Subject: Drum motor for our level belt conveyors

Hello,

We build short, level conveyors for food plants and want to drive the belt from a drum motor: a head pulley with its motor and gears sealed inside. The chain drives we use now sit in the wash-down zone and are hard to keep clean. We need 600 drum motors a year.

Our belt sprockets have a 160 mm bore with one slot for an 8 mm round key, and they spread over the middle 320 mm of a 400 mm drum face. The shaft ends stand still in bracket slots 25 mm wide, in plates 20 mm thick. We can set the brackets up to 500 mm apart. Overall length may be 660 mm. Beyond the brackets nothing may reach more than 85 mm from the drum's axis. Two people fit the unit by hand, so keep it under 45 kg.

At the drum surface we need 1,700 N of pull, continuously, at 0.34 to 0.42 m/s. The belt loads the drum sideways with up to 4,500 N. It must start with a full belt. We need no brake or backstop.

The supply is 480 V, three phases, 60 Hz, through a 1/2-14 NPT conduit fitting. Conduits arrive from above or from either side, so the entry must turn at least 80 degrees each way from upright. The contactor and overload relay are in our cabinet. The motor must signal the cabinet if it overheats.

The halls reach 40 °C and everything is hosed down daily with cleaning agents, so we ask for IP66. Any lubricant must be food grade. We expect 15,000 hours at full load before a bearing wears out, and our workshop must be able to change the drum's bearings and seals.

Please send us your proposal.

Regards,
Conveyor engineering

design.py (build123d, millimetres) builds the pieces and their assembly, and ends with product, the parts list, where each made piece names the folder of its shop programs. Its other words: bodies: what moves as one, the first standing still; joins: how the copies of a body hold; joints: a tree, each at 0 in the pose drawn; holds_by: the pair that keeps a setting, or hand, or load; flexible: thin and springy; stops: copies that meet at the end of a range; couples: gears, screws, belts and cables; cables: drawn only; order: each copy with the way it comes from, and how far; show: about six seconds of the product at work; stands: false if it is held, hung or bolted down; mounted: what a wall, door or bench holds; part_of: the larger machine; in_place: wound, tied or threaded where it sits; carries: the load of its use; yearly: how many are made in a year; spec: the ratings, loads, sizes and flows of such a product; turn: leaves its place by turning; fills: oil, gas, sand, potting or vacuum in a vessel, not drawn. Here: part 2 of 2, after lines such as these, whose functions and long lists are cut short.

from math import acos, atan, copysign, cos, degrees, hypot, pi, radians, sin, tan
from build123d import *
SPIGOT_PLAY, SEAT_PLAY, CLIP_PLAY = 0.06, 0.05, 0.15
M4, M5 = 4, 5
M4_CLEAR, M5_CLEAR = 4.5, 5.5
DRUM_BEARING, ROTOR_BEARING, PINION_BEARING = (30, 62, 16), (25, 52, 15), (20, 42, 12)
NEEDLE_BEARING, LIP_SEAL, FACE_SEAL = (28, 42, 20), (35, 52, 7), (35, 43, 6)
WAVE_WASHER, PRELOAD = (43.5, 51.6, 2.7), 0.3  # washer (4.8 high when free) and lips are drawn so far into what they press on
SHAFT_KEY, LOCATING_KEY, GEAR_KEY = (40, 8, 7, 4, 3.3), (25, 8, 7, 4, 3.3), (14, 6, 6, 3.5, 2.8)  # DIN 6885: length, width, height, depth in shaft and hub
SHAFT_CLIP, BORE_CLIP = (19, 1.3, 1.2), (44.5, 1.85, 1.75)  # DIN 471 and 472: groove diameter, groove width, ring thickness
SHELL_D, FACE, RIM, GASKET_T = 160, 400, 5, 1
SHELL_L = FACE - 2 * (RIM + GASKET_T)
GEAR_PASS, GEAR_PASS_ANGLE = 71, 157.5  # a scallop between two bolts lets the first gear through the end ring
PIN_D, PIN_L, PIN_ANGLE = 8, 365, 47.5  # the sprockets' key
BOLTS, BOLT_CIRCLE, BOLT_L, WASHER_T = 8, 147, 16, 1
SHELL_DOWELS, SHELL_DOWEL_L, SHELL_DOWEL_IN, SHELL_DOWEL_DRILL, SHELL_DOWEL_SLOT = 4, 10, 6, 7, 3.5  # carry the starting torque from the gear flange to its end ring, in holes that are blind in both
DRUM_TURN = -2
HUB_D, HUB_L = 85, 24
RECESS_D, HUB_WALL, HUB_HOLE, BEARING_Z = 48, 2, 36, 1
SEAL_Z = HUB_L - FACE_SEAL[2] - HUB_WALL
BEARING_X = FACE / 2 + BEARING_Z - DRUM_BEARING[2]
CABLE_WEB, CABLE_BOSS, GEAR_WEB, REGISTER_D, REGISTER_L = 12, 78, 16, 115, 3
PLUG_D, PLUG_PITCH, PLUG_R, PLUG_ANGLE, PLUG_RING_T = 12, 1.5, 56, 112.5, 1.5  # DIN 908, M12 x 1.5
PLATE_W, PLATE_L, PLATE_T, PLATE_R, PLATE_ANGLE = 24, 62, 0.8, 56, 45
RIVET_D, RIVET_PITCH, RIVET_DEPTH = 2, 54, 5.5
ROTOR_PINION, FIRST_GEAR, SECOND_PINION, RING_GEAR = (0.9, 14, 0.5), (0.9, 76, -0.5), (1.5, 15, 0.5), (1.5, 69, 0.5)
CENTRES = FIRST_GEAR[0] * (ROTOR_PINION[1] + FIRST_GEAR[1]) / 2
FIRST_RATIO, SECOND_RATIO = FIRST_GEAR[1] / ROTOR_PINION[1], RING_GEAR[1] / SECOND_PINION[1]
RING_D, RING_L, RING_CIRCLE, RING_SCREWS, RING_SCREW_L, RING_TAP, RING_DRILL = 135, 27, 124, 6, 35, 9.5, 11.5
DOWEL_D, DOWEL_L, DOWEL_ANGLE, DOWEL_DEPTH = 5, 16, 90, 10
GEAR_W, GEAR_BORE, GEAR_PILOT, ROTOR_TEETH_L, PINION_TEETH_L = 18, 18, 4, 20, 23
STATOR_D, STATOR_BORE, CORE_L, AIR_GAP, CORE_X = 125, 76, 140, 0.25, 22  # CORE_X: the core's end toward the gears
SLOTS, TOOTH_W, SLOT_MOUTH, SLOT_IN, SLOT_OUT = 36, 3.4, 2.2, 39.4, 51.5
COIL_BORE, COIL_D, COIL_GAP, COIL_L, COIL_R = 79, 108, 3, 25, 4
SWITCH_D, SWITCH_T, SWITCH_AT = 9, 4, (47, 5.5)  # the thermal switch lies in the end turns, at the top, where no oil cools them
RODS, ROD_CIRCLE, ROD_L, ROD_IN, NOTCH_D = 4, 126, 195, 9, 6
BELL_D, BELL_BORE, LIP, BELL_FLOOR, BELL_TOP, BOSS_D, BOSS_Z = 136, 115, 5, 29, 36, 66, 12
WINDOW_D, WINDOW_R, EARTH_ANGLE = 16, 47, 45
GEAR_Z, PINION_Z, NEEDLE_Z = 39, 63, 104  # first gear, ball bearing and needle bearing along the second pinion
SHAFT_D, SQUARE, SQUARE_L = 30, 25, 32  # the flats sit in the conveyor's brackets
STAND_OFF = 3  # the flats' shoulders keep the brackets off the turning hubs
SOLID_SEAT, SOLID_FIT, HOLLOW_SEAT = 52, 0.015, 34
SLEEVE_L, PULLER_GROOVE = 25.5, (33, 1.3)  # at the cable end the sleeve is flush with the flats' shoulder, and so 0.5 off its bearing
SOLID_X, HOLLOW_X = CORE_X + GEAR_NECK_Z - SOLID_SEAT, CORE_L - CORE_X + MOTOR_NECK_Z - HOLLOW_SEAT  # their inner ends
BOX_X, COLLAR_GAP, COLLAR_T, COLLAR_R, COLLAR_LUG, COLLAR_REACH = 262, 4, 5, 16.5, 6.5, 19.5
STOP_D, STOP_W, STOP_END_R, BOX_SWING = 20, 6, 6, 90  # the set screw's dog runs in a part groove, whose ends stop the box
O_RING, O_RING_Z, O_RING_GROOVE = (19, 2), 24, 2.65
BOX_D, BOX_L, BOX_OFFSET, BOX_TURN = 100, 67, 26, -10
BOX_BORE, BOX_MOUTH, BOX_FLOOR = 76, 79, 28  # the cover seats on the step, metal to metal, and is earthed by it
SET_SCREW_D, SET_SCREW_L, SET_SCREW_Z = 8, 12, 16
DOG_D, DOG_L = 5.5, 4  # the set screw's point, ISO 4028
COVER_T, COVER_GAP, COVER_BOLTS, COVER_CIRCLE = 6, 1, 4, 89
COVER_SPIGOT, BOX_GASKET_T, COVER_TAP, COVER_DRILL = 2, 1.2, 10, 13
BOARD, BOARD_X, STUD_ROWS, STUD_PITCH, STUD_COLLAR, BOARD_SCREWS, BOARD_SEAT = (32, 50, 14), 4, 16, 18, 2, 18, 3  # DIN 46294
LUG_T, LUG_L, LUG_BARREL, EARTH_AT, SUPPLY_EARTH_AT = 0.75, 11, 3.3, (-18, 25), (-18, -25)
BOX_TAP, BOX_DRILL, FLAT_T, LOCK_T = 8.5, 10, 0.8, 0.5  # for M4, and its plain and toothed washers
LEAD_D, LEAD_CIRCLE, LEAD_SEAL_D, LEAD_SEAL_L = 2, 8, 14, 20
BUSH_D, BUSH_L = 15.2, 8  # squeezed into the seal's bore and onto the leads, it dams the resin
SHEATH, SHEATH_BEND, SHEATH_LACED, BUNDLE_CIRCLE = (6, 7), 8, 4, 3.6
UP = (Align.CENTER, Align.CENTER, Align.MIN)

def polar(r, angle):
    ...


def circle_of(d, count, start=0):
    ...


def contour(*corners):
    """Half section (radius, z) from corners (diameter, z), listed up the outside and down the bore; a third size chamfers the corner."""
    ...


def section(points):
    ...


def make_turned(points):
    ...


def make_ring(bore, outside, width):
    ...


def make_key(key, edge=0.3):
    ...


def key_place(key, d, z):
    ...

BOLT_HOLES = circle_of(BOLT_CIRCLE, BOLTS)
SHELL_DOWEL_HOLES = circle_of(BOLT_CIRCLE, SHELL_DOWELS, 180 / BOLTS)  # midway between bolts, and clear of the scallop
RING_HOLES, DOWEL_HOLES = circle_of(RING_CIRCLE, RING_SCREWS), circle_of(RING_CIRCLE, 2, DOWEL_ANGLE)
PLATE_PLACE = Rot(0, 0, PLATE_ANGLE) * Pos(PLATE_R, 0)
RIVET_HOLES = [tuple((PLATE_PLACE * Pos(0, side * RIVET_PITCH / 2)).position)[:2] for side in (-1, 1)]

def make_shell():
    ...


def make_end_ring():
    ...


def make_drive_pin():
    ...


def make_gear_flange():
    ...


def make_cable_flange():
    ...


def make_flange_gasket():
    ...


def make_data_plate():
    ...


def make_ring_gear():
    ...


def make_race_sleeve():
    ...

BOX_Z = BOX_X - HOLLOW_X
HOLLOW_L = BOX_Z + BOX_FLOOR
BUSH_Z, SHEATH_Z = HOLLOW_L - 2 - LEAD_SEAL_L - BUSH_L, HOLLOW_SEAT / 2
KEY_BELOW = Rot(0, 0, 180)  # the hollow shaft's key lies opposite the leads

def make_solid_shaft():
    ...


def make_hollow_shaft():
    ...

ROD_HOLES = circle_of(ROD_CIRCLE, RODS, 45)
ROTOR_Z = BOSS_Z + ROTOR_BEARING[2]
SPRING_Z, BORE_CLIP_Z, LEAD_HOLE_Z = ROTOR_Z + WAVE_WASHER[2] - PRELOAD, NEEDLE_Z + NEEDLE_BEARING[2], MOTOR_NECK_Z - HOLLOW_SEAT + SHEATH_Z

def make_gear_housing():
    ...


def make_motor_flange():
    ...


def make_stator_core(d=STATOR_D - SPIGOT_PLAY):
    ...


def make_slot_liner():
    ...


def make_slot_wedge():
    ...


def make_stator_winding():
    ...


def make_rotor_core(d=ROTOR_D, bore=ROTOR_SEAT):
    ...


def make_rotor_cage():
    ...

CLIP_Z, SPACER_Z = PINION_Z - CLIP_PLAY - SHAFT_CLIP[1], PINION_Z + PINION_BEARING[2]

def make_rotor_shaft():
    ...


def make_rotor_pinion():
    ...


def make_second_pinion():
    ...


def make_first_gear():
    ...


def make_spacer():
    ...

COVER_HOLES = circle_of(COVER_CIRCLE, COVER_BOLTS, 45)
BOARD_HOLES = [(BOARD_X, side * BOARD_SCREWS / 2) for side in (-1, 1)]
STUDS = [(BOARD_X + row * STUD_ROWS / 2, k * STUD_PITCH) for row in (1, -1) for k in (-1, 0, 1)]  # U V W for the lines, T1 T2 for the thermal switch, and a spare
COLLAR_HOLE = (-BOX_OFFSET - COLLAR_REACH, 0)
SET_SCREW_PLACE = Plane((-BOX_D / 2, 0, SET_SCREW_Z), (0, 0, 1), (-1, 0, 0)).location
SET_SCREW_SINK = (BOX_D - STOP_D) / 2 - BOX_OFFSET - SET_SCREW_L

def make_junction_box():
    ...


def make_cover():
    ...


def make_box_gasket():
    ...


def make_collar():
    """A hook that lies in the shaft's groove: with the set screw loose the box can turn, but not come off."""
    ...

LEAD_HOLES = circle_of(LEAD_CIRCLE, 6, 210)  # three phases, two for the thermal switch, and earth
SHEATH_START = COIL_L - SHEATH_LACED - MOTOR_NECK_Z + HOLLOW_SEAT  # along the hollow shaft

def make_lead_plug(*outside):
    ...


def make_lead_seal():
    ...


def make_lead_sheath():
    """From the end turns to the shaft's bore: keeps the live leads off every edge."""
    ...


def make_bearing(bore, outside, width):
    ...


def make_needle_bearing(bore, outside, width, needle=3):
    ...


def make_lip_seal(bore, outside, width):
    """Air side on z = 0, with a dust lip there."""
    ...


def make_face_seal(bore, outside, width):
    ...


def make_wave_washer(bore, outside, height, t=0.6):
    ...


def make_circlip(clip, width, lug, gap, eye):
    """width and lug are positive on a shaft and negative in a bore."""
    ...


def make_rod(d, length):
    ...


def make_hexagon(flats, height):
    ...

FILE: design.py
def make_screw(d, length, head_d=0, head=0, socket=0):
    """A hexagon bolt, or with a socket a cap screw, plug or set screw."""
    with BuildPart() as screw:
        revolve(section(contour((0, -length), (d, -length, 0.6), (d, 0), (0, 0))), Axis.Z)
        if head:
            add(make_turned(contour((0, 0), (head_d, 0), (head_d, head, 0.4), (0, head))) if socket else make_hexagon(head_d, head))
        if socket:
            with BuildSketch(Plane.XY.offset(head)):
                RegularPolygon(socket / 2, 6, major_radius=False)
            extrude(amount=-0.7 * socket, mode=Mode.SUBTRACT)
    return screw.part


def make_set_screw():
    with BuildPart() as screw:
        add(make_screw(SET_SCREW_D, SET_SCREW_L - DOG_L, socket=4))
        with Locations((0, 0, -SET_SCREW_L)):
            Cylinder(DOG_D / 2, DOG_L, align=UP)
    return screw.part


def make_nut(d, flats, height):
    with BuildPart() as nut:
        add(make_hexagon(flats, height))
        Hole(d / 2)
    return nut.part


def make_rivet():
    with BuildPart() as rivet:
        with BuildSketch(Plane.XZ):
            with BuildLine():
                TangentArc((0, 1.2), (1.75, 0), tangent=(1, 0))
                Polyline((1.75, 0), (RIVET_D / 2, 0), (RIVET_D / 2, -4.4), (0.75, -5), (0, -5), (0, 1.2))
            make_face()
        revolve(axis=Axis.Z)
    return rivet.part


def make_terminal_board():
    with BuildPart() as board:
        with BuildSketch(), Locations((BOARD_X, 0)):
            RectangleRounded(*BOARD[:2], 4)
        extrude(amount=BOARD[2])
        with Locations(*[(x, y, BOARD[2]) for x, y in BOARD_HOLES]):
            CounterBoreHole(M4_CLEAR / 2, 4, BOARD[2] - BOARD_SEAT)
        with Locations(*[(x, y, BOARD[2]) for x, y in STUDS]):
            Hole(M4 / 2, 5)
    return board.part


def make_terminal_stud():
    return make_turned(contour((0, -5), (M4, -5), (M4, 0), (8, 0), (8, STUD_COLLAR), (M4, STUD_COLLAR), (M4, 12, 0.4), (0, 12)))


def make_lug():
    with BuildPart() as lug:
        with BuildSketch():
            Circle(4)
            Rectangle(6.8, 2.8, align=(Align.MIN, Align.CENTER))
            Circle(2.15, mode=Mode.SUBTRACT)
        extrude(amount=LUG_T)
        with BuildSketch(Plane.YZ.offset(LUG_L)), Locations((0, LUG_BARREL / 2)):
            Circle(LUG_BARREL / 2)
            Circle(LUG_BARREL / 2 - LUG_T, mode=Mode.SUBTRACT)
        extrude(amount=-4.8)
    return lug.part


def at(x, turn=0, way=1, drop=0):
    """A place on the axis, or drop below it: z points along way, x points up, and turn rolls it toward the front."""
    return Pos(x, 0, SHELL_D / 2 - drop) * Rot(turn, 0, 0) * Plane((0, 0, 0), (0, 0, 1), (way, 0, 0)).location


def up(z):
    return Pos(0, 0, z)


OVER = Rot(180, 0, 0)
PINION_TURN = DRUM_TURN * SECOND_RATIO
ROTOR_TURN = 180 / ROTOR_PINION[1] - PINION_TURN * FIRST_RATIO
DRUM_ENDS = [at(way * FACE / 2, DRUM_TURN, way) for way in (1, -1)]
FIXED_ENDS = [at(way * FACE / 2, 0, way) for way in (1, -1)]
GEAR_END, CABLE_END = DRUM_ENDS
HOUSING, MOTOR, STATOR = at(CORE_X), at(CORE_X - CORE_L, way=-1), at(CORE_X - CORE_L / 2)
ROTOR, LAY, LAY_SEAT = at(CORE_X, ROTOR_TURN), at(CORE_X, PINION_TURN, drop=CENTRES), at(CORE_X, drop=CENTRES)
SOLID, HOLLOW = at(SOLID_X), at(-HOLLOW_X, way=-1)
ON_BOX = at(-BOX_X, BOX_TURN, -1) * Pos(BOX_OFFSET, 0)
STUD_Z = BOX_FLOOR + BOARD[2] + STUD_COLLAR
LUGS = [ON_BOX * Pos(x, y, STUD_Z) * Rot(0, 0, 180 * (x < BOARD_X)) for x, y in STUDS[:5]]
EARTH_LUGS = [ON_BOX * Pos(*EARTH_AT, BOX_FLOOR) * Rot(0, 0, -125), MOTOR * Pos(*polar(WINDOW_R, EARTH_ANGLE), BELL_TOP) * Rot(0, 0, EARTH_ANGLE - 100)]
WASHERS = [*(place * up(LUG_T) for place in LUGS), ON_BOX * Pos(*STUDS[-1], STUD_Z), ON_BOX * Pos(*SUPPLY_EARTH_AT, BOX_FLOOR)]
LOCK_WASHERS = [*(place * up(FLAT_T) for place in WASHERS), *(place * up(LUG_T) for place in EARTH_LUGS)]

if __name__ == "__main__":
    end_ring, flange_gasket, race_sleeve = make_end_ring(), make_flange_gasket(), make_race_sleeve()
    slot_liner, slot_wedge, lug = make_slot_liner(), make_slot_wedge(), make_lug()
    drum_inner, drum_outer = make_bearing(*DRUM_BEARING)
    rotor_inner, rotor_outer = make_bearing(*ROTOR_BEARING)
    pinion_inner, pinion_outer = make_bearing(*PINION_BEARING)
    needles, needle_ring = make_needle_bearing(*NEEDLE_BEARING)
    lip_seal, face_seal = make_lip_seal(*LIP_SEAL), make_face_seal(*FACE_SEAL)
    bolt, copper_washer, cover_washer = make_screw(M5, BOLT_L, 8, 3.5), make_ring(5.2, 9, WASHER_T), make_ring(5.3, 10, WASHER_T)
    ring_screw, dowel, rivet = make_screw(M5, RING_SCREW_L, 8.5, 5, 4), make_rod(DOWEL_D, DOWEL_L), make_rivet()
    shell_dowel = make_rod(DOWEL_D, SHELL_DOWEL_L)
    rod, rod_nut, stud, stud_nut = make_screw(M5, ROD_L), make_nut(M5, 8, 4.7), make_terminal_stud(), make_nut(M4, 7, 3.2)
    board_screw, earth_screw, washer = make_screw(M4, 10, 7, 4, 3), make_screw(M4, 8, 7, 4, 3), make_ring(4.3, 9, FLAT_T)
    lock_washer = make_ring(4.3, 8, LOCK_T)  # without its teeth
    drum_bearing, rotor_bearings = up(BEARING_Z - DRUM_BEARING[2]), (up(BOSS_Z), up(-CORE_L - ROTOR_Z))
    assembly = Compound(children=[
        at(-SHELL_L / 2, DRUM_TURN) * make_shell(),  # Shell-1
        *[end * up(-RIM - GASKET_T) * end_ring for end in DRUM_ENDS],  # End ring
        at(0, PIN_ANGLE) * Pos((SHELL_D + PIN_D) / 2, 0) * make_drive_pin(),  # Drive pin-1
        GEAR_END * make_gear_flange(),  # Gear flange-1
        CABLE_END * make_cable_flange(),  # Cable flange-1
        *[end * up(-RIM - GASKET_T) * flange_gasket for end in DRUM_ENDS],  # Flange gasket
        *[end * Pos(hole) * copper_washer for end in DRUM_ENDS for hole in BOLT_HOLES],  # Copper washer
        *[end * Pos(*hole, WASHER_T) * bolt for end in DRUM_ENDS for hole in BOLT_HOLES],  # Flange bolt
        CABLE_END * Pos(polar(PLUG_R, PLUG_ANGLE)) * make_ring(PLUG_D + 0.2, 16, PLUG_RING_T),  # Plug ring-1
        CABLE_END * Pos(*polar(PLUG_R, PLUG_ANGLE), PLUG_RING_T) * make_screw(PLUG_D, 12, 17, 3, 6),  # Oil plug-1
        CABLE_END * PLATE_PLACE * make_data_plate(),  # Data plate-1
        *[CABLE_END * Pos(*hole, PLATE_T) * rivet for hole in RIVET_HOLES],  # Grooved pin
        GEAR_END * up(-GEAR_WEB) * make_ring_gear(),  # Ring gear-1
        *[GEAR_END * Pos(*hole, -GEAR_WEB - RING_L) * OVER * ring_screw for hole in RING_HOLES],  # Ring screw
        *[GEAR_END * Pos(*hole, -DOWEL_L / 2 - GEAR_WEB) * dowel for hole in DOWEL_HOLES],  # Dowel
        *[GEAR_END * Pos(*hole, -RIM - GASKET_T - SHELL_DOWEL_IN) * shell_dowel for hole in SHELL_DOWEL_HOLES],  # Shell dowel
        *[end * up(SEAL_Z - k * LIP_SEAL[2]) * OVER * lip_seal for end in DRUM_ENDS for k in (0, 1)],  # Lip seal
        *[end * drum_bearing * drum_outer for end in DRUM_ENDS],  # Drum bearing outer ring
        *[end * drum_bearing * drum_inner for end in FIXED_ENDS],  # Drum bearing inner ring
        *[end * up(z) * race_sleeve for end, z in zip(FIXED_ENDS, (BEARING_Z, HUB_L + STAND_OFF - SLEEVE_L))],  # Race sleeve
        *[end * up(HUB_L - FACE_SEAL[2]) * face_seal for end in FIXED_ENDS],  # Face seal
        SOLID * make_solid_shaft(),  # Solid shaft-1
        HOLLOW * make_hollow_shaft(),  # Hollow shaft-1
        SOLID * key_place(SHAFT_KEY, SHAFT_D, SOLID_SEAT / 2) * make_key(SHAFT_KEY),  # Shaft key-1
        HOLLOW * KEY_BELOW * key_place(LOCATING_KEY, SHAFT_D, HOLLOW_SEAT / 2) * make_key(LOCATING_KEY),  # Locating key-1
        HOUSING * make_gear_housing(),  # Gear housing-1
        MOTOR * make_motor_flange(),  # Motor flange-1
        *[HOUSING * Pos(*hole, ROD_IN) * rod for hole in ROD_HOLES],  # Tie rod
        *[MOTOR * Pos(*hole, BELL_TOP) * rod_nut for hole in ROD_HOLES],  # Rod nut
        STATOR * make_stator_core(),  # Stator core-1
        *[STATOR * Rot(0, 0, 360 * k / SLOTS) * slot_liner for k in range(SLOTS)],  # Slot liner
        STATOR * make_stator_winding(),  # Stator winding-1
        *[STATOR * Rot(0, 0, 360 * k / SLOTS) * slot_wedge for k in range(SLOTS)],  # Slot wedge
        MOTOR * Pos(*SWITCH_AT, COIL_L - SHEATH_LACED - SWITCH_T) * make_rod(SWITCH_D, SWITCH_T),  # Thermal switch-1
        ROTOR * make_rotor_shaft(),  # Rotor shaft-1
        ROTOR * make_rotor_pinion(),  # Rotor pinion-1
        ROTOR * up(-CORE_L / 2) * make_rotor_core(),  # Rotor core-1
        ROTOR * up(-CORE_L / 2) * make_rotor_cage(),  # Rotor cage-1
        *[ROTOR * seat * rotor_inner for seat in rotor_bearings],  # Rotor bearing inner ring
        *[HOUSING * seat * rotor_outer for seat in rotor_bearings],  # Rotor bearing outer ring
        MOTOR * up(ROTOR_Z - PRELOAD / 2) * make_wave_washer(*WAVE_WASHER),  # Wave washer-1
        LAY * make_second_pinion(),  # Second pinion-1
        LAY * up(GEAR_Z) * make_first_gear(),  # First gear-1
        LAY * key_place(GEAR_KEY, GEAR_BORE, GEAR_Z + GEAR_W / 2) * make_key(GEAR_KEY),  # Gear key-1
        LAY_SEAT * up(SPACER_Z) * make_spacer(),  # Spacer-1
        LAY * up(NEEDLE_Z) * needles,  # Needle bearing needles-1
        LAY_SEAT * up(NEEDLE_Z) * needle_ring,  # Needle bearing ring-1
        LAY * up(PINION_Z) * pinion_inner,  # Pinion bearing inner ring-1
        LAY_SEAT * up(PINION_Z) * pinion_outer,  # Pinion bearing outer ring-1
        LAY * up(PINION_Z - CLIP_PLAY - SHAFT_CLIP[2]) * make_circlip(SHAFT_CLIP, 2.6, 4, 4, 2),  # Shaft circlip-1
        LAY_SEAT * up(BORE_CLIP_Z) * make_circlip(BORE_CLIP, -4.1, -5.9, 7.1, 2.5),  # Bore circlip-1
        HOLLOW * make_lead_sheath(),  # Lead sheath-1
        HOLLOW * up(BUSH_Z) * make_lead_plug((BUSH_D, 0, 1), (BUSH_D, BUSH_L)),  # Lead bush-1
        HOLLOW * up(BUSH_Z + BUSH_L) * make_lead_seal(),  # Lead seal-1
        HOLLOW * up(BOX_Z + O_RING_Z + O_RING_GROOVE / 2) * Torus(sum(O_RING) / 2, O_RING[1] / 2),  # O-ring-1
        ON_BOX * make_junction_box(),  # Junction box-1
        ON_BOX * SET_SCREW_PLACE * up(-SET_SCREW_SINK) * make_set_screw(),  # Set screw-1
        ON_BOX * Pos(-BOX_OFFSET, 0, -COLLAR_GAP - COLLAR_T) * make_collar(),  # Collar-1
        ON_BOX * Pos(*COLLAR_HOLE, -COLLAR_GAP) * make_ring(4.3, 8, COLLAR_GAP),  # Collar spacer-1
        ON_BOX * Pos(*COLLAR_HOLE, -COLLAR_GAP - COLLAR_T) * OVER * make_screw(M4, 16, 7, 4, 3),  # Collar screw-1
        ON_BOX * up(BOX_L + (COVER_GAP - BOX_GASKET_T) / 2) * make_box_gasket(),  # Box gasket-1
        ON_BOX * up(BOX_L + COVER_GAP) * make_cover(),  # Cover-1
        *[ON_BOX * Pos(*hole, BOX_L + COVER_GAP + COVER_T) * cover_washer for hole in COVER_HOLES],  # Cover washer
        *[ON_BOX * Pos(*hole, BOX_L + COVER_GAP + COVER_T + WASHER_T) * bolt for hole in COVER_HOLES],  # Cover bolt
        ON_BOX * up(BOX_FLOOR) * make_terminal_board(),  # Terminal board-1
        *[ON_BOX * Pos(*hole, BOX_FLOOR + BOARD_SEAT) * board_screw for hole in BOARD_HOLES],  # Board screw
        *[ON_BOX * Pos(*place, STUD_Z - STUD_COLLAR) * stud for place in STUDS],  # Terminal stud
        *[place * lug for place in LUGS + EARTH_LUGS],  # Lug
        *[place * washer for place in WASHERS],  # Terminal washer
        *[place * lock_washer for place in LOCK_WASHERS],  # Toothed washer
        *[place * up(LOCK_T) * stud_nut for place in LOCK_WASHERS[:len(STUDS)]],  # Terminal nut
        *[place * up(LOCK_T) * earth_screw for place in LOCK_WASHERS[len(STUDS):]],  # Earth screw
    ])


def way_point(place, point, direction, body="frame"):
    here = (place * Pos(point)).position
    return [body, list(here), list((place * Pos(Vector(point) + Vector(direction))).position - here)]


def lead(k):
    """From the end turns through the motor flange's top window, its neck, the shaft and its seal to a lug; the earth wire runs beside the sheath."""
    x, y = [*circle_of(BUNDLE_CIRCLE, len(LUGS), 198), polar((SHEATH[1] + LEAD_D) / 2, 160)][k]
    end, barrel = (LUGS + EARTH_LUGS)[k], (LUG_L, 0, LUG_BARREL / 2)
    start = [way_point(HOLLOW, (WINDOW_R + x, y, z), (0, 0, 1)) for z in (SHEATH_START, SHEATH_Z - SHEATH_BEND)] if k < len(LUGS) else [way_point(EARTH_LUGS[1], barrel, (1, 0, 0))]
    shaft = [*(way_point(HOLLOW, (r, y, SHEATH_Z + x), (-1, 0, 0)) for r in (WINDOW_R - SHEATH_BEND, SHEATH_BEND)),
             *(way_point(HOLLOW, (x, y, z), (0, 0, 1)) for z in (SHEATH_Z + SHEATH_BEND, BUSH_Z - BUSH_L)),
             *(way_point(HOLLOW, (*LEAD_HOLES[k], z), (0, 0, 1)) for z in (BUSH_Z, HOLLOW_L))]
    across = [*STUDS[:len(LUGS)], EARTH_AT][k][1]
    side, loop_z = 1 if across >= 0 else -1, STUD_Z + 15  # the loops let the box turn
    loop = ((BOARD_X, across, loop_z), (1, 0, 0)) if k < 3 else ((-BOX_OFFSET, across / 2 + 4 * side, loop_z), (0, side, 0))
    return {"d": LEAD_D, "finish": ["brown", "black", "grey", "white", "white", "green"][k] + " plastic",
            "through": [*start, *shaft, way_point(ON_BOX, *loop, "box"), way_point(end, barrel, (-1, 0, 0), "box")]}


def copies(name, last, first=1):
    return [f"{name}-{k}" for k in range(first, last + 1)]


def made(folder, material, finish):
    return {"folder": folder, "material": material, "finish": finish}


def put(names, way=None, travel=40):
    return {"put": [names] if isinstance(names, str) else names, **({"from": way, "travel": travel} if way else {})}


def bearing(name, k):
    return [f"{name} bearing inner ring-{k}", f"{name} bearing outer ring-{k}"]


def flange_steps(k, way):
    return [put(f"Lip seal-{2 * k - 1}", way), put(f"Lip seal-{2 * k}", way), put(bearing("Drum", k), way)]


def drum_end_steps(k, group, way):
    first, last = BOLTS * (k - 1) + 1, BOLTS * k
    return [put(f"Flange gasket-{k}", way, 110), put(group, way, 140), put(copies("Copper washer", last, first), way), put(copies("Flange bolt", last, first), way),
            put(f"Race sleeve-{k}", way, 90), put(f"Face seal-{k}", way, 80)]


STAINLESS, GEAR_STEEL, CORE_STEEL = "stainless steel 304", "case-hardening steel 16MnCr5", "electrical steel M400-50A"
RIGHT, LEFT, ABOVE, BELOW = [1, 0, 0], [-1, 0, 0], [0, 0, 1], [0, 0, -1]
AXIS = [0, 0, SHELL_D / 2]
BOX_RANGE = [-BOX_SWING - BOX_TURN, BOX_SWING - BOX_TURN]
BOARD_UNIT = "motor terminal board DIN 46294, six M4 studs, 630 V"
NEEDLE_UNIT = "needle roller bearing NKS28, 28 x 42 x 20, 28.5 kN"
DRUM_UNIT = "deep groove ball bearing 6206 C4, 30 x 62 x 16, 20.3 kN"

product = {
    "name": "Conveyor drum motor",
    "yearly": 600,
    "pieces": {
        "Shell": made("shell", STAINLESS, "brushed stainless steel"),
        "End ring": made("end_ring", STAINLESS, "stainless steel"),
        "Drive pin": made("drive_pin", STAINLESS, "stainless steel"),
        "Gear flange": made("gear_flange", STAINLESS, "stainless steel"),
        "Cable flange": made("cable_flange", STAINLESS, "stainless steel"),
        "Flange gasket": made("flange_gasket", "aramid paper", "dark grey"),  # the nitrile-bonded gasket grade, which bears oil and wash water
        "Data plate": made("data_plate", STAINLESS, "stainless steel"),
        "Ring gear": made("ring_gear", "nitriding steel 31CrMoV9", "steel"),
        "Race sleeve": made("race_sleeve", "stainless steel 420", "stainless steel"),
        "Solid shaft": made("solid_shaft", STAINLESS, "stainless steel"),
        "Hollow shaft": made("hollow_shaft", STAINLESS, "stainless steel"),
        "Gear housing": made("gear_housing", "ductile iron", "cast iron"),
        "Motor flange": made("motor_flange", "ductile iron", "cast iron"),
        "Stator core": made("stator_core", CORE_STEEL, "steel"),
        "Slot liner": made("slot_liner", "aramid paper", "white plastic"),
        "Slot wedge": made("slot_wedge", "aramid paper", "white plastic"),
        "Stator winding": made("stator_winding", "copper winding", "copper"),
        "Rotor shaft": made("rotor_shaft", "steel C45", "steel"),
        "Rotor pinion": made("rotor_pinion", GEAR_STEEL, "steel"),
        "Rotor core": made("rotor_core", CORE_STEEL, "steel"),  # really ground after the cage is cast, the outside once it is on its shaft
        "Rotor cage": made("rotor_cage", "aluminium A380", "aluminium"),
        "Second pinion": made("second_pinion", GEAR_STEEL, "steel"),
        "First gear": made("first_gear", GEAR_STEEL, "steel"),
        "Spacer": made("spacer", "free-cutting steel 11SMnPb30", "steel"),
        "Lead seal": made("lead_seal", "cast epoxy", "black plastic"),
        "Junction box": made("junction_box", STAINLESS, "polished stainless steel"),
        "Cover": made("cover", STAINLESS, "polished stainless steel"),
        "Box gasket": made("box_gasket", "silicone", "#e8e4cc rubber"),
        "Collar": made("collar", STAINLESS, "stainless steel"),
        **{f"{name} bearing {ring} ring": {"bought": f"BEARING {number}"} for name, number in (("Rotor", 6205), ("Pinion", 6004)) for ring in ("inner", "outer")},
        **{name: {"bought": unit, "material": "bearing steel 100Cr6", "finish": "ground steel", "grams": grams} for name, unit, grams in (
            ("Drum bearing inner ring", DRUM_UNIT, 60), ("Drum bearing outer ring", DRUM_UNIT, 140), ("Needle bearing ring", NEEDLE_UNIT, 62), ("Needle bearing needles", NEEDLE_UNIT, 22))},
        "Lip seal": {"bought": "rotary shaft seal 35 x 52 x 7, type AS, fkm", "material": "rubber FKM", "finish": "black rubber", "grams": 18},
        "Face seal": {"bought": "V-ring face seal VA-35, fkm", "material": "rubber FKM", "finish": "black rubber", "grams": 2},
        "O-ring": {"bought": "ORING 19x2", "material": "rubber NBR"},
        "Lead sheath": {"bought": "insulating sleeving, bore 6, wall 0.5, fkm, 150 long", "material": "rubber FKM", "finish": "black rubber", "grams": 3},
        "Lead bush": {"bought": "multiple sealing insert 15.2 x 8, six holes for 2 mm leads, fkm", "material": "rubber FKM", "finish": "black rubber", "grams": 2},
        "Thermal switch": {"bought": "bimetal thermal switch for windings, opens at 140 C, 250 V 2.5 A, oil-tight, insulated, 9 x 4", "material": "PPS-GF40", "finish": "black plastic", "grams": 1},
        "Wave washer": {"bought": "wave spring washer for bearing 6205, 51.6 x 43.5 x 0.6, 100 N", "material": "spring steel", "finish": "bright steel", "grams": 2.8, "flexible": True},
        "Shaft circlip": {"bought": "shaft circlip DIN 471 20 x 1.2, groove 19 x 1.3", "material": "spring steel", "finish": "blackened spring steel", "grams": 1.3, "flexible": True},
        "Bore circlip": {"bought": "bore circlip DIN 472 42 x 1.75, groove 44.5 x 1.85", "material": "spring steel", "finish": "blackened spring steel", "grams": 5.4, "flexible": True},
        "Shaft key": {"bought": "parallel key DIN6885 A 8 x 7 x 40, steel C45", "material": "steel C45", "finish": "bright steel", "grams": 17},
        "Locating key": {"bought": "parallel key DIN6885 A 8 x 7 x 25, steel C45", "material": "steel C45", "finish": "bright steel", "grams": 10},
        "Gear key": {"bought": "parallel key DIN6885 A 6 x 6 x 14, steel C45", "material": "steel C45", "finish": "bright steel", "grams": 3.6},
        **{name: {"bought": size, "material": STAINLESS, "finish": "stainless steel"} for name, size in (
            ("Flange bolt", "ISO4017 M5x16"), ("Cover bolt", "ISO4017 M5x16"), ("Collar screw", "ISO4762 M4x16"))},
        "Set screw": {"bought": "set screw with dog point ISO4028 M8x12, stainless, hexagon socket 4", "material": STAINLESS, "finish": "stainless steel", "grams": 3.4,
                      "threads": [{"male": True, "d": SET_SCREW_D, "pitch": 1.25, "from": [0, 0, 0], "to": [0, 0, DOG_L - SET_SCREW_L]}]},
        "Copper washer": {"bought": "flat sealing ring DIN 7603 5 x 9 x 1, copper, for M5", "material": "copper", "finish": "copper", "grams": 0.4},
        "Plug ring": {"bought": "flat sealing ring DIN 7603 12 x 16 x 1.5, copper, for M12", "material": "copper", "finish": "copper", "grams": 1.1},
        "Oil plug": {"bought": "magnetic screw plug DIN908 M12x1.5, stainless, hexagon socket 6", "material": STAINLESS, "finish": "stainless steel", "grams": 13,
                     "threads": [{"male": True, "d": PLUG_D, "pitch": PLUG_PITCH, "from": [0, 0, 0], "to": [0, 0, -12]}]},
        "Grooved pin": {"bought": "grooved pin 2 x 5, round head, stainless, ISO 8746", "material": STAINLESS, "finish": "stainless steel", "grams": 0.2},
        "Collar spacer": {"bought": "round spacer M4 x 4, bore 4.3, outside 8, stainless", "material": STAINLESS, "finish": "stainless steel", "grams": 1.1},
        "Cover washer": {"bought": "NYLON M5", "finish": "black plastic"},
        "Ring screw": {"bought": "ISO4762 M5x35"},
        "Dowel": {"bought": "ISO2338 5x16"},
        "Shell dowel": {"bought": "dowel pin 5 x 10, m6, hardened stainless", "material": "stainless steel 420", "finish": "stainless steel", "grams": 1.5},
        "Tie rod": {"bought": "ROD M5x195"},
        "Rod nut": {"bought": "ISO4032 M5"},
        "Board screw": {"bought": "ISO4762 M4x10"},
        "Earth screw": {"bought": "ISO4762 M4x8"},
        "Toothed washer": {"bought": "toothed lock washer DIN 6798 A M4", "material": "stainless spring steel 301", "finish": "stainless steel", "grams": 0.1},
        "Terminal board": {"bought": BOARD_UNIT, "material": "bakelite", "finish": "brown plastic", "grams": 29},
        "Terminal stud": {"bought": BOARD_UNIT, "material": "brass C360", "finish": "brass", "grams": 2.4,
                          "threads": [{"male": True, "d": M4, "pitch": 0.7, "from": [0, 0, STUD_COLLAR], "to": [0, 0, 12]}]},
        "Terminal washer": {"bought": "ISO7089 M4", "finish": "brass"},
        "Terminal nut": {"bought": "ISO4032 M4", "finish": "brass"},
        "Lug": {"bought": "bare ring terminal 1 mm2, M4", "material": "copper, tinned", "finish": "tin", "grams": 0.6},
    },
    "bodies": {
        "frame": ["Gear housing-1"],
        "rotor": ["Rotor shaft-1", "Rotor pinion-1", "Rotor core-1", "Rotor cage-1", *copies("Rotor bearing inner ring", 2)],
        "pinion": ["Second pinion-1", "First gear-1", "Gear key-1", "Pinion bearing inner ring-1", "Shaft circlip-1",
                   "Needle bearing needles-1"],
        "drum": ["Shell-1", "Drive pin-1", "Gear flange-1", "Cable flange-1", "Ring gear-1", "Oil plug-1", "Plug ring-1", "Data plate-1", *copies("End ring", 2),
                 *copies("Flange gasket", 2), *copies("Copper washer", 2 * BOLTS), *copies("Flange bolt", 2 * BOLTS), *copies("Grooved pin", 2),
                 *copies("Ring screw", RING_SCREWS), *copies("Dowel", 2), *copies("Shell dowel", SHELL_DOWELS), *copies("Lip seal", 4), *copies("Drum bearing outer ring", 2)],
        "box": ["Junction box-1", "Set screw-1", "Collar-1", "Collar spacer-1", "Collar screw-1", "Box gasket-1", "Cover-1", "Terminal board-1", *copies("Earth screw", 2),
                *copies("Cover washer", COVER_BOLTS), *copies("Cover bolt", COVER_BOLTS), *copies("Board screw", 2), *copies("Lug", 6), *copies("Toothed washer", 8),
                *copies("Terminal stud", 6), *copies("Terminal washer", 7), *copies("Terminal nut", 6)],
    },
    "joins": [  # ring screws, flange bolts, tie rods, their nuts, collar screw and set screw also get thread-locking compound
        *[[name, "Shell-1", "weld"] for name in ("End ring-1", "End ring-2", "Drive pin-1")],  # TIG, the pin in five stitches; the beads are not drawn
        *[[name, seat, "press"] for seat, names in {
            "End ring-1": copies("Shell dowel", SHELL_DOWELS),
            "Gear flange-1": ["Lip seal-1", "Lip seal-2", "Drum bearing outer ring-1", *copies("Dowel", 2)],
            "Cable flange-1": ["Lip seal-3", "Lip seal-4", "Drum bearing outer ring-2", *copies("Grooved pin", 2)],
            "Solid shaft-1": ["Gear housing-1", "Race sleeve-1"],
            "Hollow shaft-1": ["Motor flange-1", "Race sleeve-2", "Lead bush-1"],
            "Race sleeve-1": ["Face seal-1"],
            "Race sleeve-2": ["Face seal-2"],
            "Rotor shaft-1": ["Rotor core-1", "Rotor pinion-1", *copies("Rotor bearing inner ring", 2)],
            "Second pinion-1": ["First gear-1", "Pinion bearing inner ring-1"],
        }.items() for name in names],
        ["Rotor cage-1", "Rotor core-1", "overmould"],
        ["Lead seal-1", "Hollow shaft-1", "glue"],
        *[[liner, part, "glue"] for liner, wedge in zip(copies("Slot liner", SLOTS), copies("Slot wedge", SLOTS))
          for part in ("Stator core-1", "Stator winding-1", wedge)],  # impregnating varnish
        *[[name, "Stator winding-1", "glue"] for name in ("Thermal switch-1", "Lead sheath-1")],  # laced in, and varnished with it
    ],
    "joints": [
        {"name": "rotor", "type": "hinge", "on": "frame", "moves": "rotor", "at": [CORE_X + BOSS_Z, 0, AXIS[2]], "axis": RIGHT},
        {"name": "pinion", "type": "hinge", "on": "frame", "moves": "pinion", "at": [CORE_X + GEAR_Z, 0, AXIS[2] - CENTRES], "axis": RIGHT},
        {"name": "drum", "type": "hinge", "on": "frame", "moves": "drum", "at": [BEARING_X, 0, AXIS[2]], "axis": RIGHT},
        {"name": "box", "type": "hinge", "on": "frame", "moves": "box", "at": [-BOX_X, 0, AXIS[2]], "axis": RIGHT, "range": BOX_RANGE,
         "holds_by": ["Set screw-1", "Hollow shaft-1"]},  # set once, on food-grade anti-seize paste
    ],
    "stops": [{"joint": "box", "at": end, "between": ["Set screw-1", "Hollow shaft-1"]} for end in BOX_RANGE],
    "couples": [
        {"follows": "pinion", "drive": "rotor", "ratio": -1 / FIRST_RATIO, "between": ["First gear-1", "Rotor pinion-1"]},
        {"follows": "drum", "drive": "pinion", "ratio": 1 / SECOND_RATIO, "between": ["Ring gear-1", "Second pinion-1"]},
    ],
    "cables": [lead(k) for k in range(len(LEAD_HOLES))],
    "order": [
        {"group": "shell", "steps": [put("Shell-1"), put("End ring-1", RIGHT), put("End ring-2", LEFT), put("Drive pin-1", ABOVE),
                                     put(copies("Shell dowel", SHELL_DOWELS), RIGHT)]},
        {"group": "pinion", "steps": [put("Second pinion-1"), put(bearing("Pinion", 1), LEFT), put("Shaft circlip-1", LEFT), put("Gear key-1", way_point(LAY, (0, 0, 0), (1, 0, 0))[2])]},
        {"group": "solid shaft", "steps": [put("Solid shaft-1"), put("Shaft key-1", ABOVE)]},
        {"group": "hollow shaft", "steps": [put("Hollow shaft-1"), put("Locating key-1", BELOW), put("O-ring-1", LEFT)]},
        {"group": "rotor core", "steps": [put("Rotor core-1"), put("Rotor cage-1", RIGHT, 160)]},
        {"group": "rotor", "steps": [put("Rotor shaft-1"), put("Rotor pinion-1", RIGHT), put("@rotor core", LEFT, 200), put(bearing("Rotor", 1), RIGHT, 70), put(bearing("Rotor", 2), LEFT)]},
        {"group": "stator", "steps": [put("Stator core-1"), put(copies("Slot liner", SLOTS), RIGHT, 150), put(copies("Slot wedge", SLOTS), RIGHT, 150),
                                      {"put": ["Stator winding-1"], "in_place": "wound"},
                                      put("Thermal switch-1", LEFT)]},
        {"group": "motor flange", "steps": [put("Motor flange-1"), put("@hollow shaft", LEFT, 50), put("Wave washer-1", RIGHT, 50),
                                            put("Lug-7", LEFT), put("Toothed washer-9", LEFT), put("Earth screw-3", LEFT, 50)]},
        {"group": "gear flange", "steps": [put("Gear flange-1"), *flange_steps(1, LEFT), put(copies("Dowel", 2), LEFT), put("Ring gear-1", LEFT), put(copies("Ring screw", RING_SCREWS), LEFT)]},
        {"group": "cable flange", "steps": [put("Cable flange-1"), *flange_steps(2, RIGHT), put("Data plate-1", LEFT), put(copies("Grooved pin", 2), LEFT)]},
        put("Gear housing-1"), put("@solid shaft", RIGHT, 60), put("First gear-1", BELOW, 80),
        put("@pinion", RIGHT, 100),  # pressed into the gear, which a plate through the window backs, so that no bearing takes the force
        put("Spacer-1", RIGHT, 90), put(["Needle bearing ring-1", "Needle bearing needles-1"], RIGHT, 60), put("Bore circlip-1", RIGHT),
        put("@rotor", LEFT, 90), put("@stator", LEFT, 220), put(copies("Tie rod", RODS), LEFT, 210), put("@motor flange", LEFT, 70), put(copies("Rod nut", RODS), LEFT),
        {"put": ["Lead sheath-1"], "in_place": "threaded"}, put("Lead bush-1", LEFT), {"put": ["Lead seal-1"], "in_place": "poured"},
        {**put("@shell", LEFT, FACE + 100), "turn": {"at": AXIS, "axis": RIGHT, "angle": 180 - GEAR_PASS_ANGLE - DRUM_TURN}},  # straight on, with the scallop down
        *drum_end_steps(1, "@gear flange", RIGHT), *drum_end_steps(2, "@cable flange", LEFT), put("Plug ring-1", LEFT), put("Oil plug-1", LEFT),

        put("Junction box-1", LEFT), put("Set screw-1", way_point(ON_BOX, (0, 0, 0), (-1, 0, 0))[2]), put("Collar-1", way_point(ON_BOX, (0, 0, 0), (0, -1, 0))[2]),
        put("Collar spacer-1", BELOW), put("Collar screw-1", RIGHT, 18),
        put(["Terminal board-1", *copies("Terminal stud", 6)], LEFT, 60), put(copies("Board screw", 2), LEFT, 60), put(copies("Lug", 6), LEFT, 60),
        put(copies("Terminal washer", 7), LEFT, 60), put(copies("Toothed washer", 8), LEFT, 60), put([*copies("Terminal nut", 6), *copies("Earth screw", 2)], LEFT, 60),
        put("Box gasket-1", LEFT), put("Cover-1", LEFT), put(copies("Cover washer", COVER_BOLTS), LEFT), put(copies("Cover bolt", COVER_BOLTS), LEFT),
    ],
    "show": [{"move": {"rotor": 360 * FIRST_RATIO * SECOND_RATIO}, "seconds": 6, "steady": True}],
    "stands": False,
    "mounted": ["Solid shaft-1", "Hollow shaft-1"],
    "part_of": "belt conveyor",
    "carries": [{"on": ["Shell-1"], "newtons": 5000, "way": [0, 1, 0]}],  # belt tension
    "fills": [{"in": "Shell-1", "of": "gear oil", "litres": 1.6}],  # stands 4 under the axis
    "spec": {
        "volts": 480, "watts": 750, "ip": 66, "size": [600, None, None], "grams": 38000,  # three phases; fuses, overload relay and the contactor that the thermal switch drops are in the conveyor's cabinet
        "mates": [["Junction box-1", "1/2 NPT"], ["Solid shaft-1", "square shaft end 25"], ["Hollow shaft-1", "square shaft end 25"], ["Shell-1", "sprocket bore 160"],
                  *[[name, "housing seat 6206"] for name in ("Gear flange-1", "Cable flange-1")], *[[name, "shaft seat 6206"] for name in ("Solid shaft-1", "Hollow shaft-1")]],
        "work": [{"drive": "rotor", "by": "motor", "out": "drum", "newtons": 145000, "rated": 6300}],
        "loads": [{"joint": "drum", "newton_metres": 152}, {"in": "Shell-1", "bar": 0.5}],
    },
}
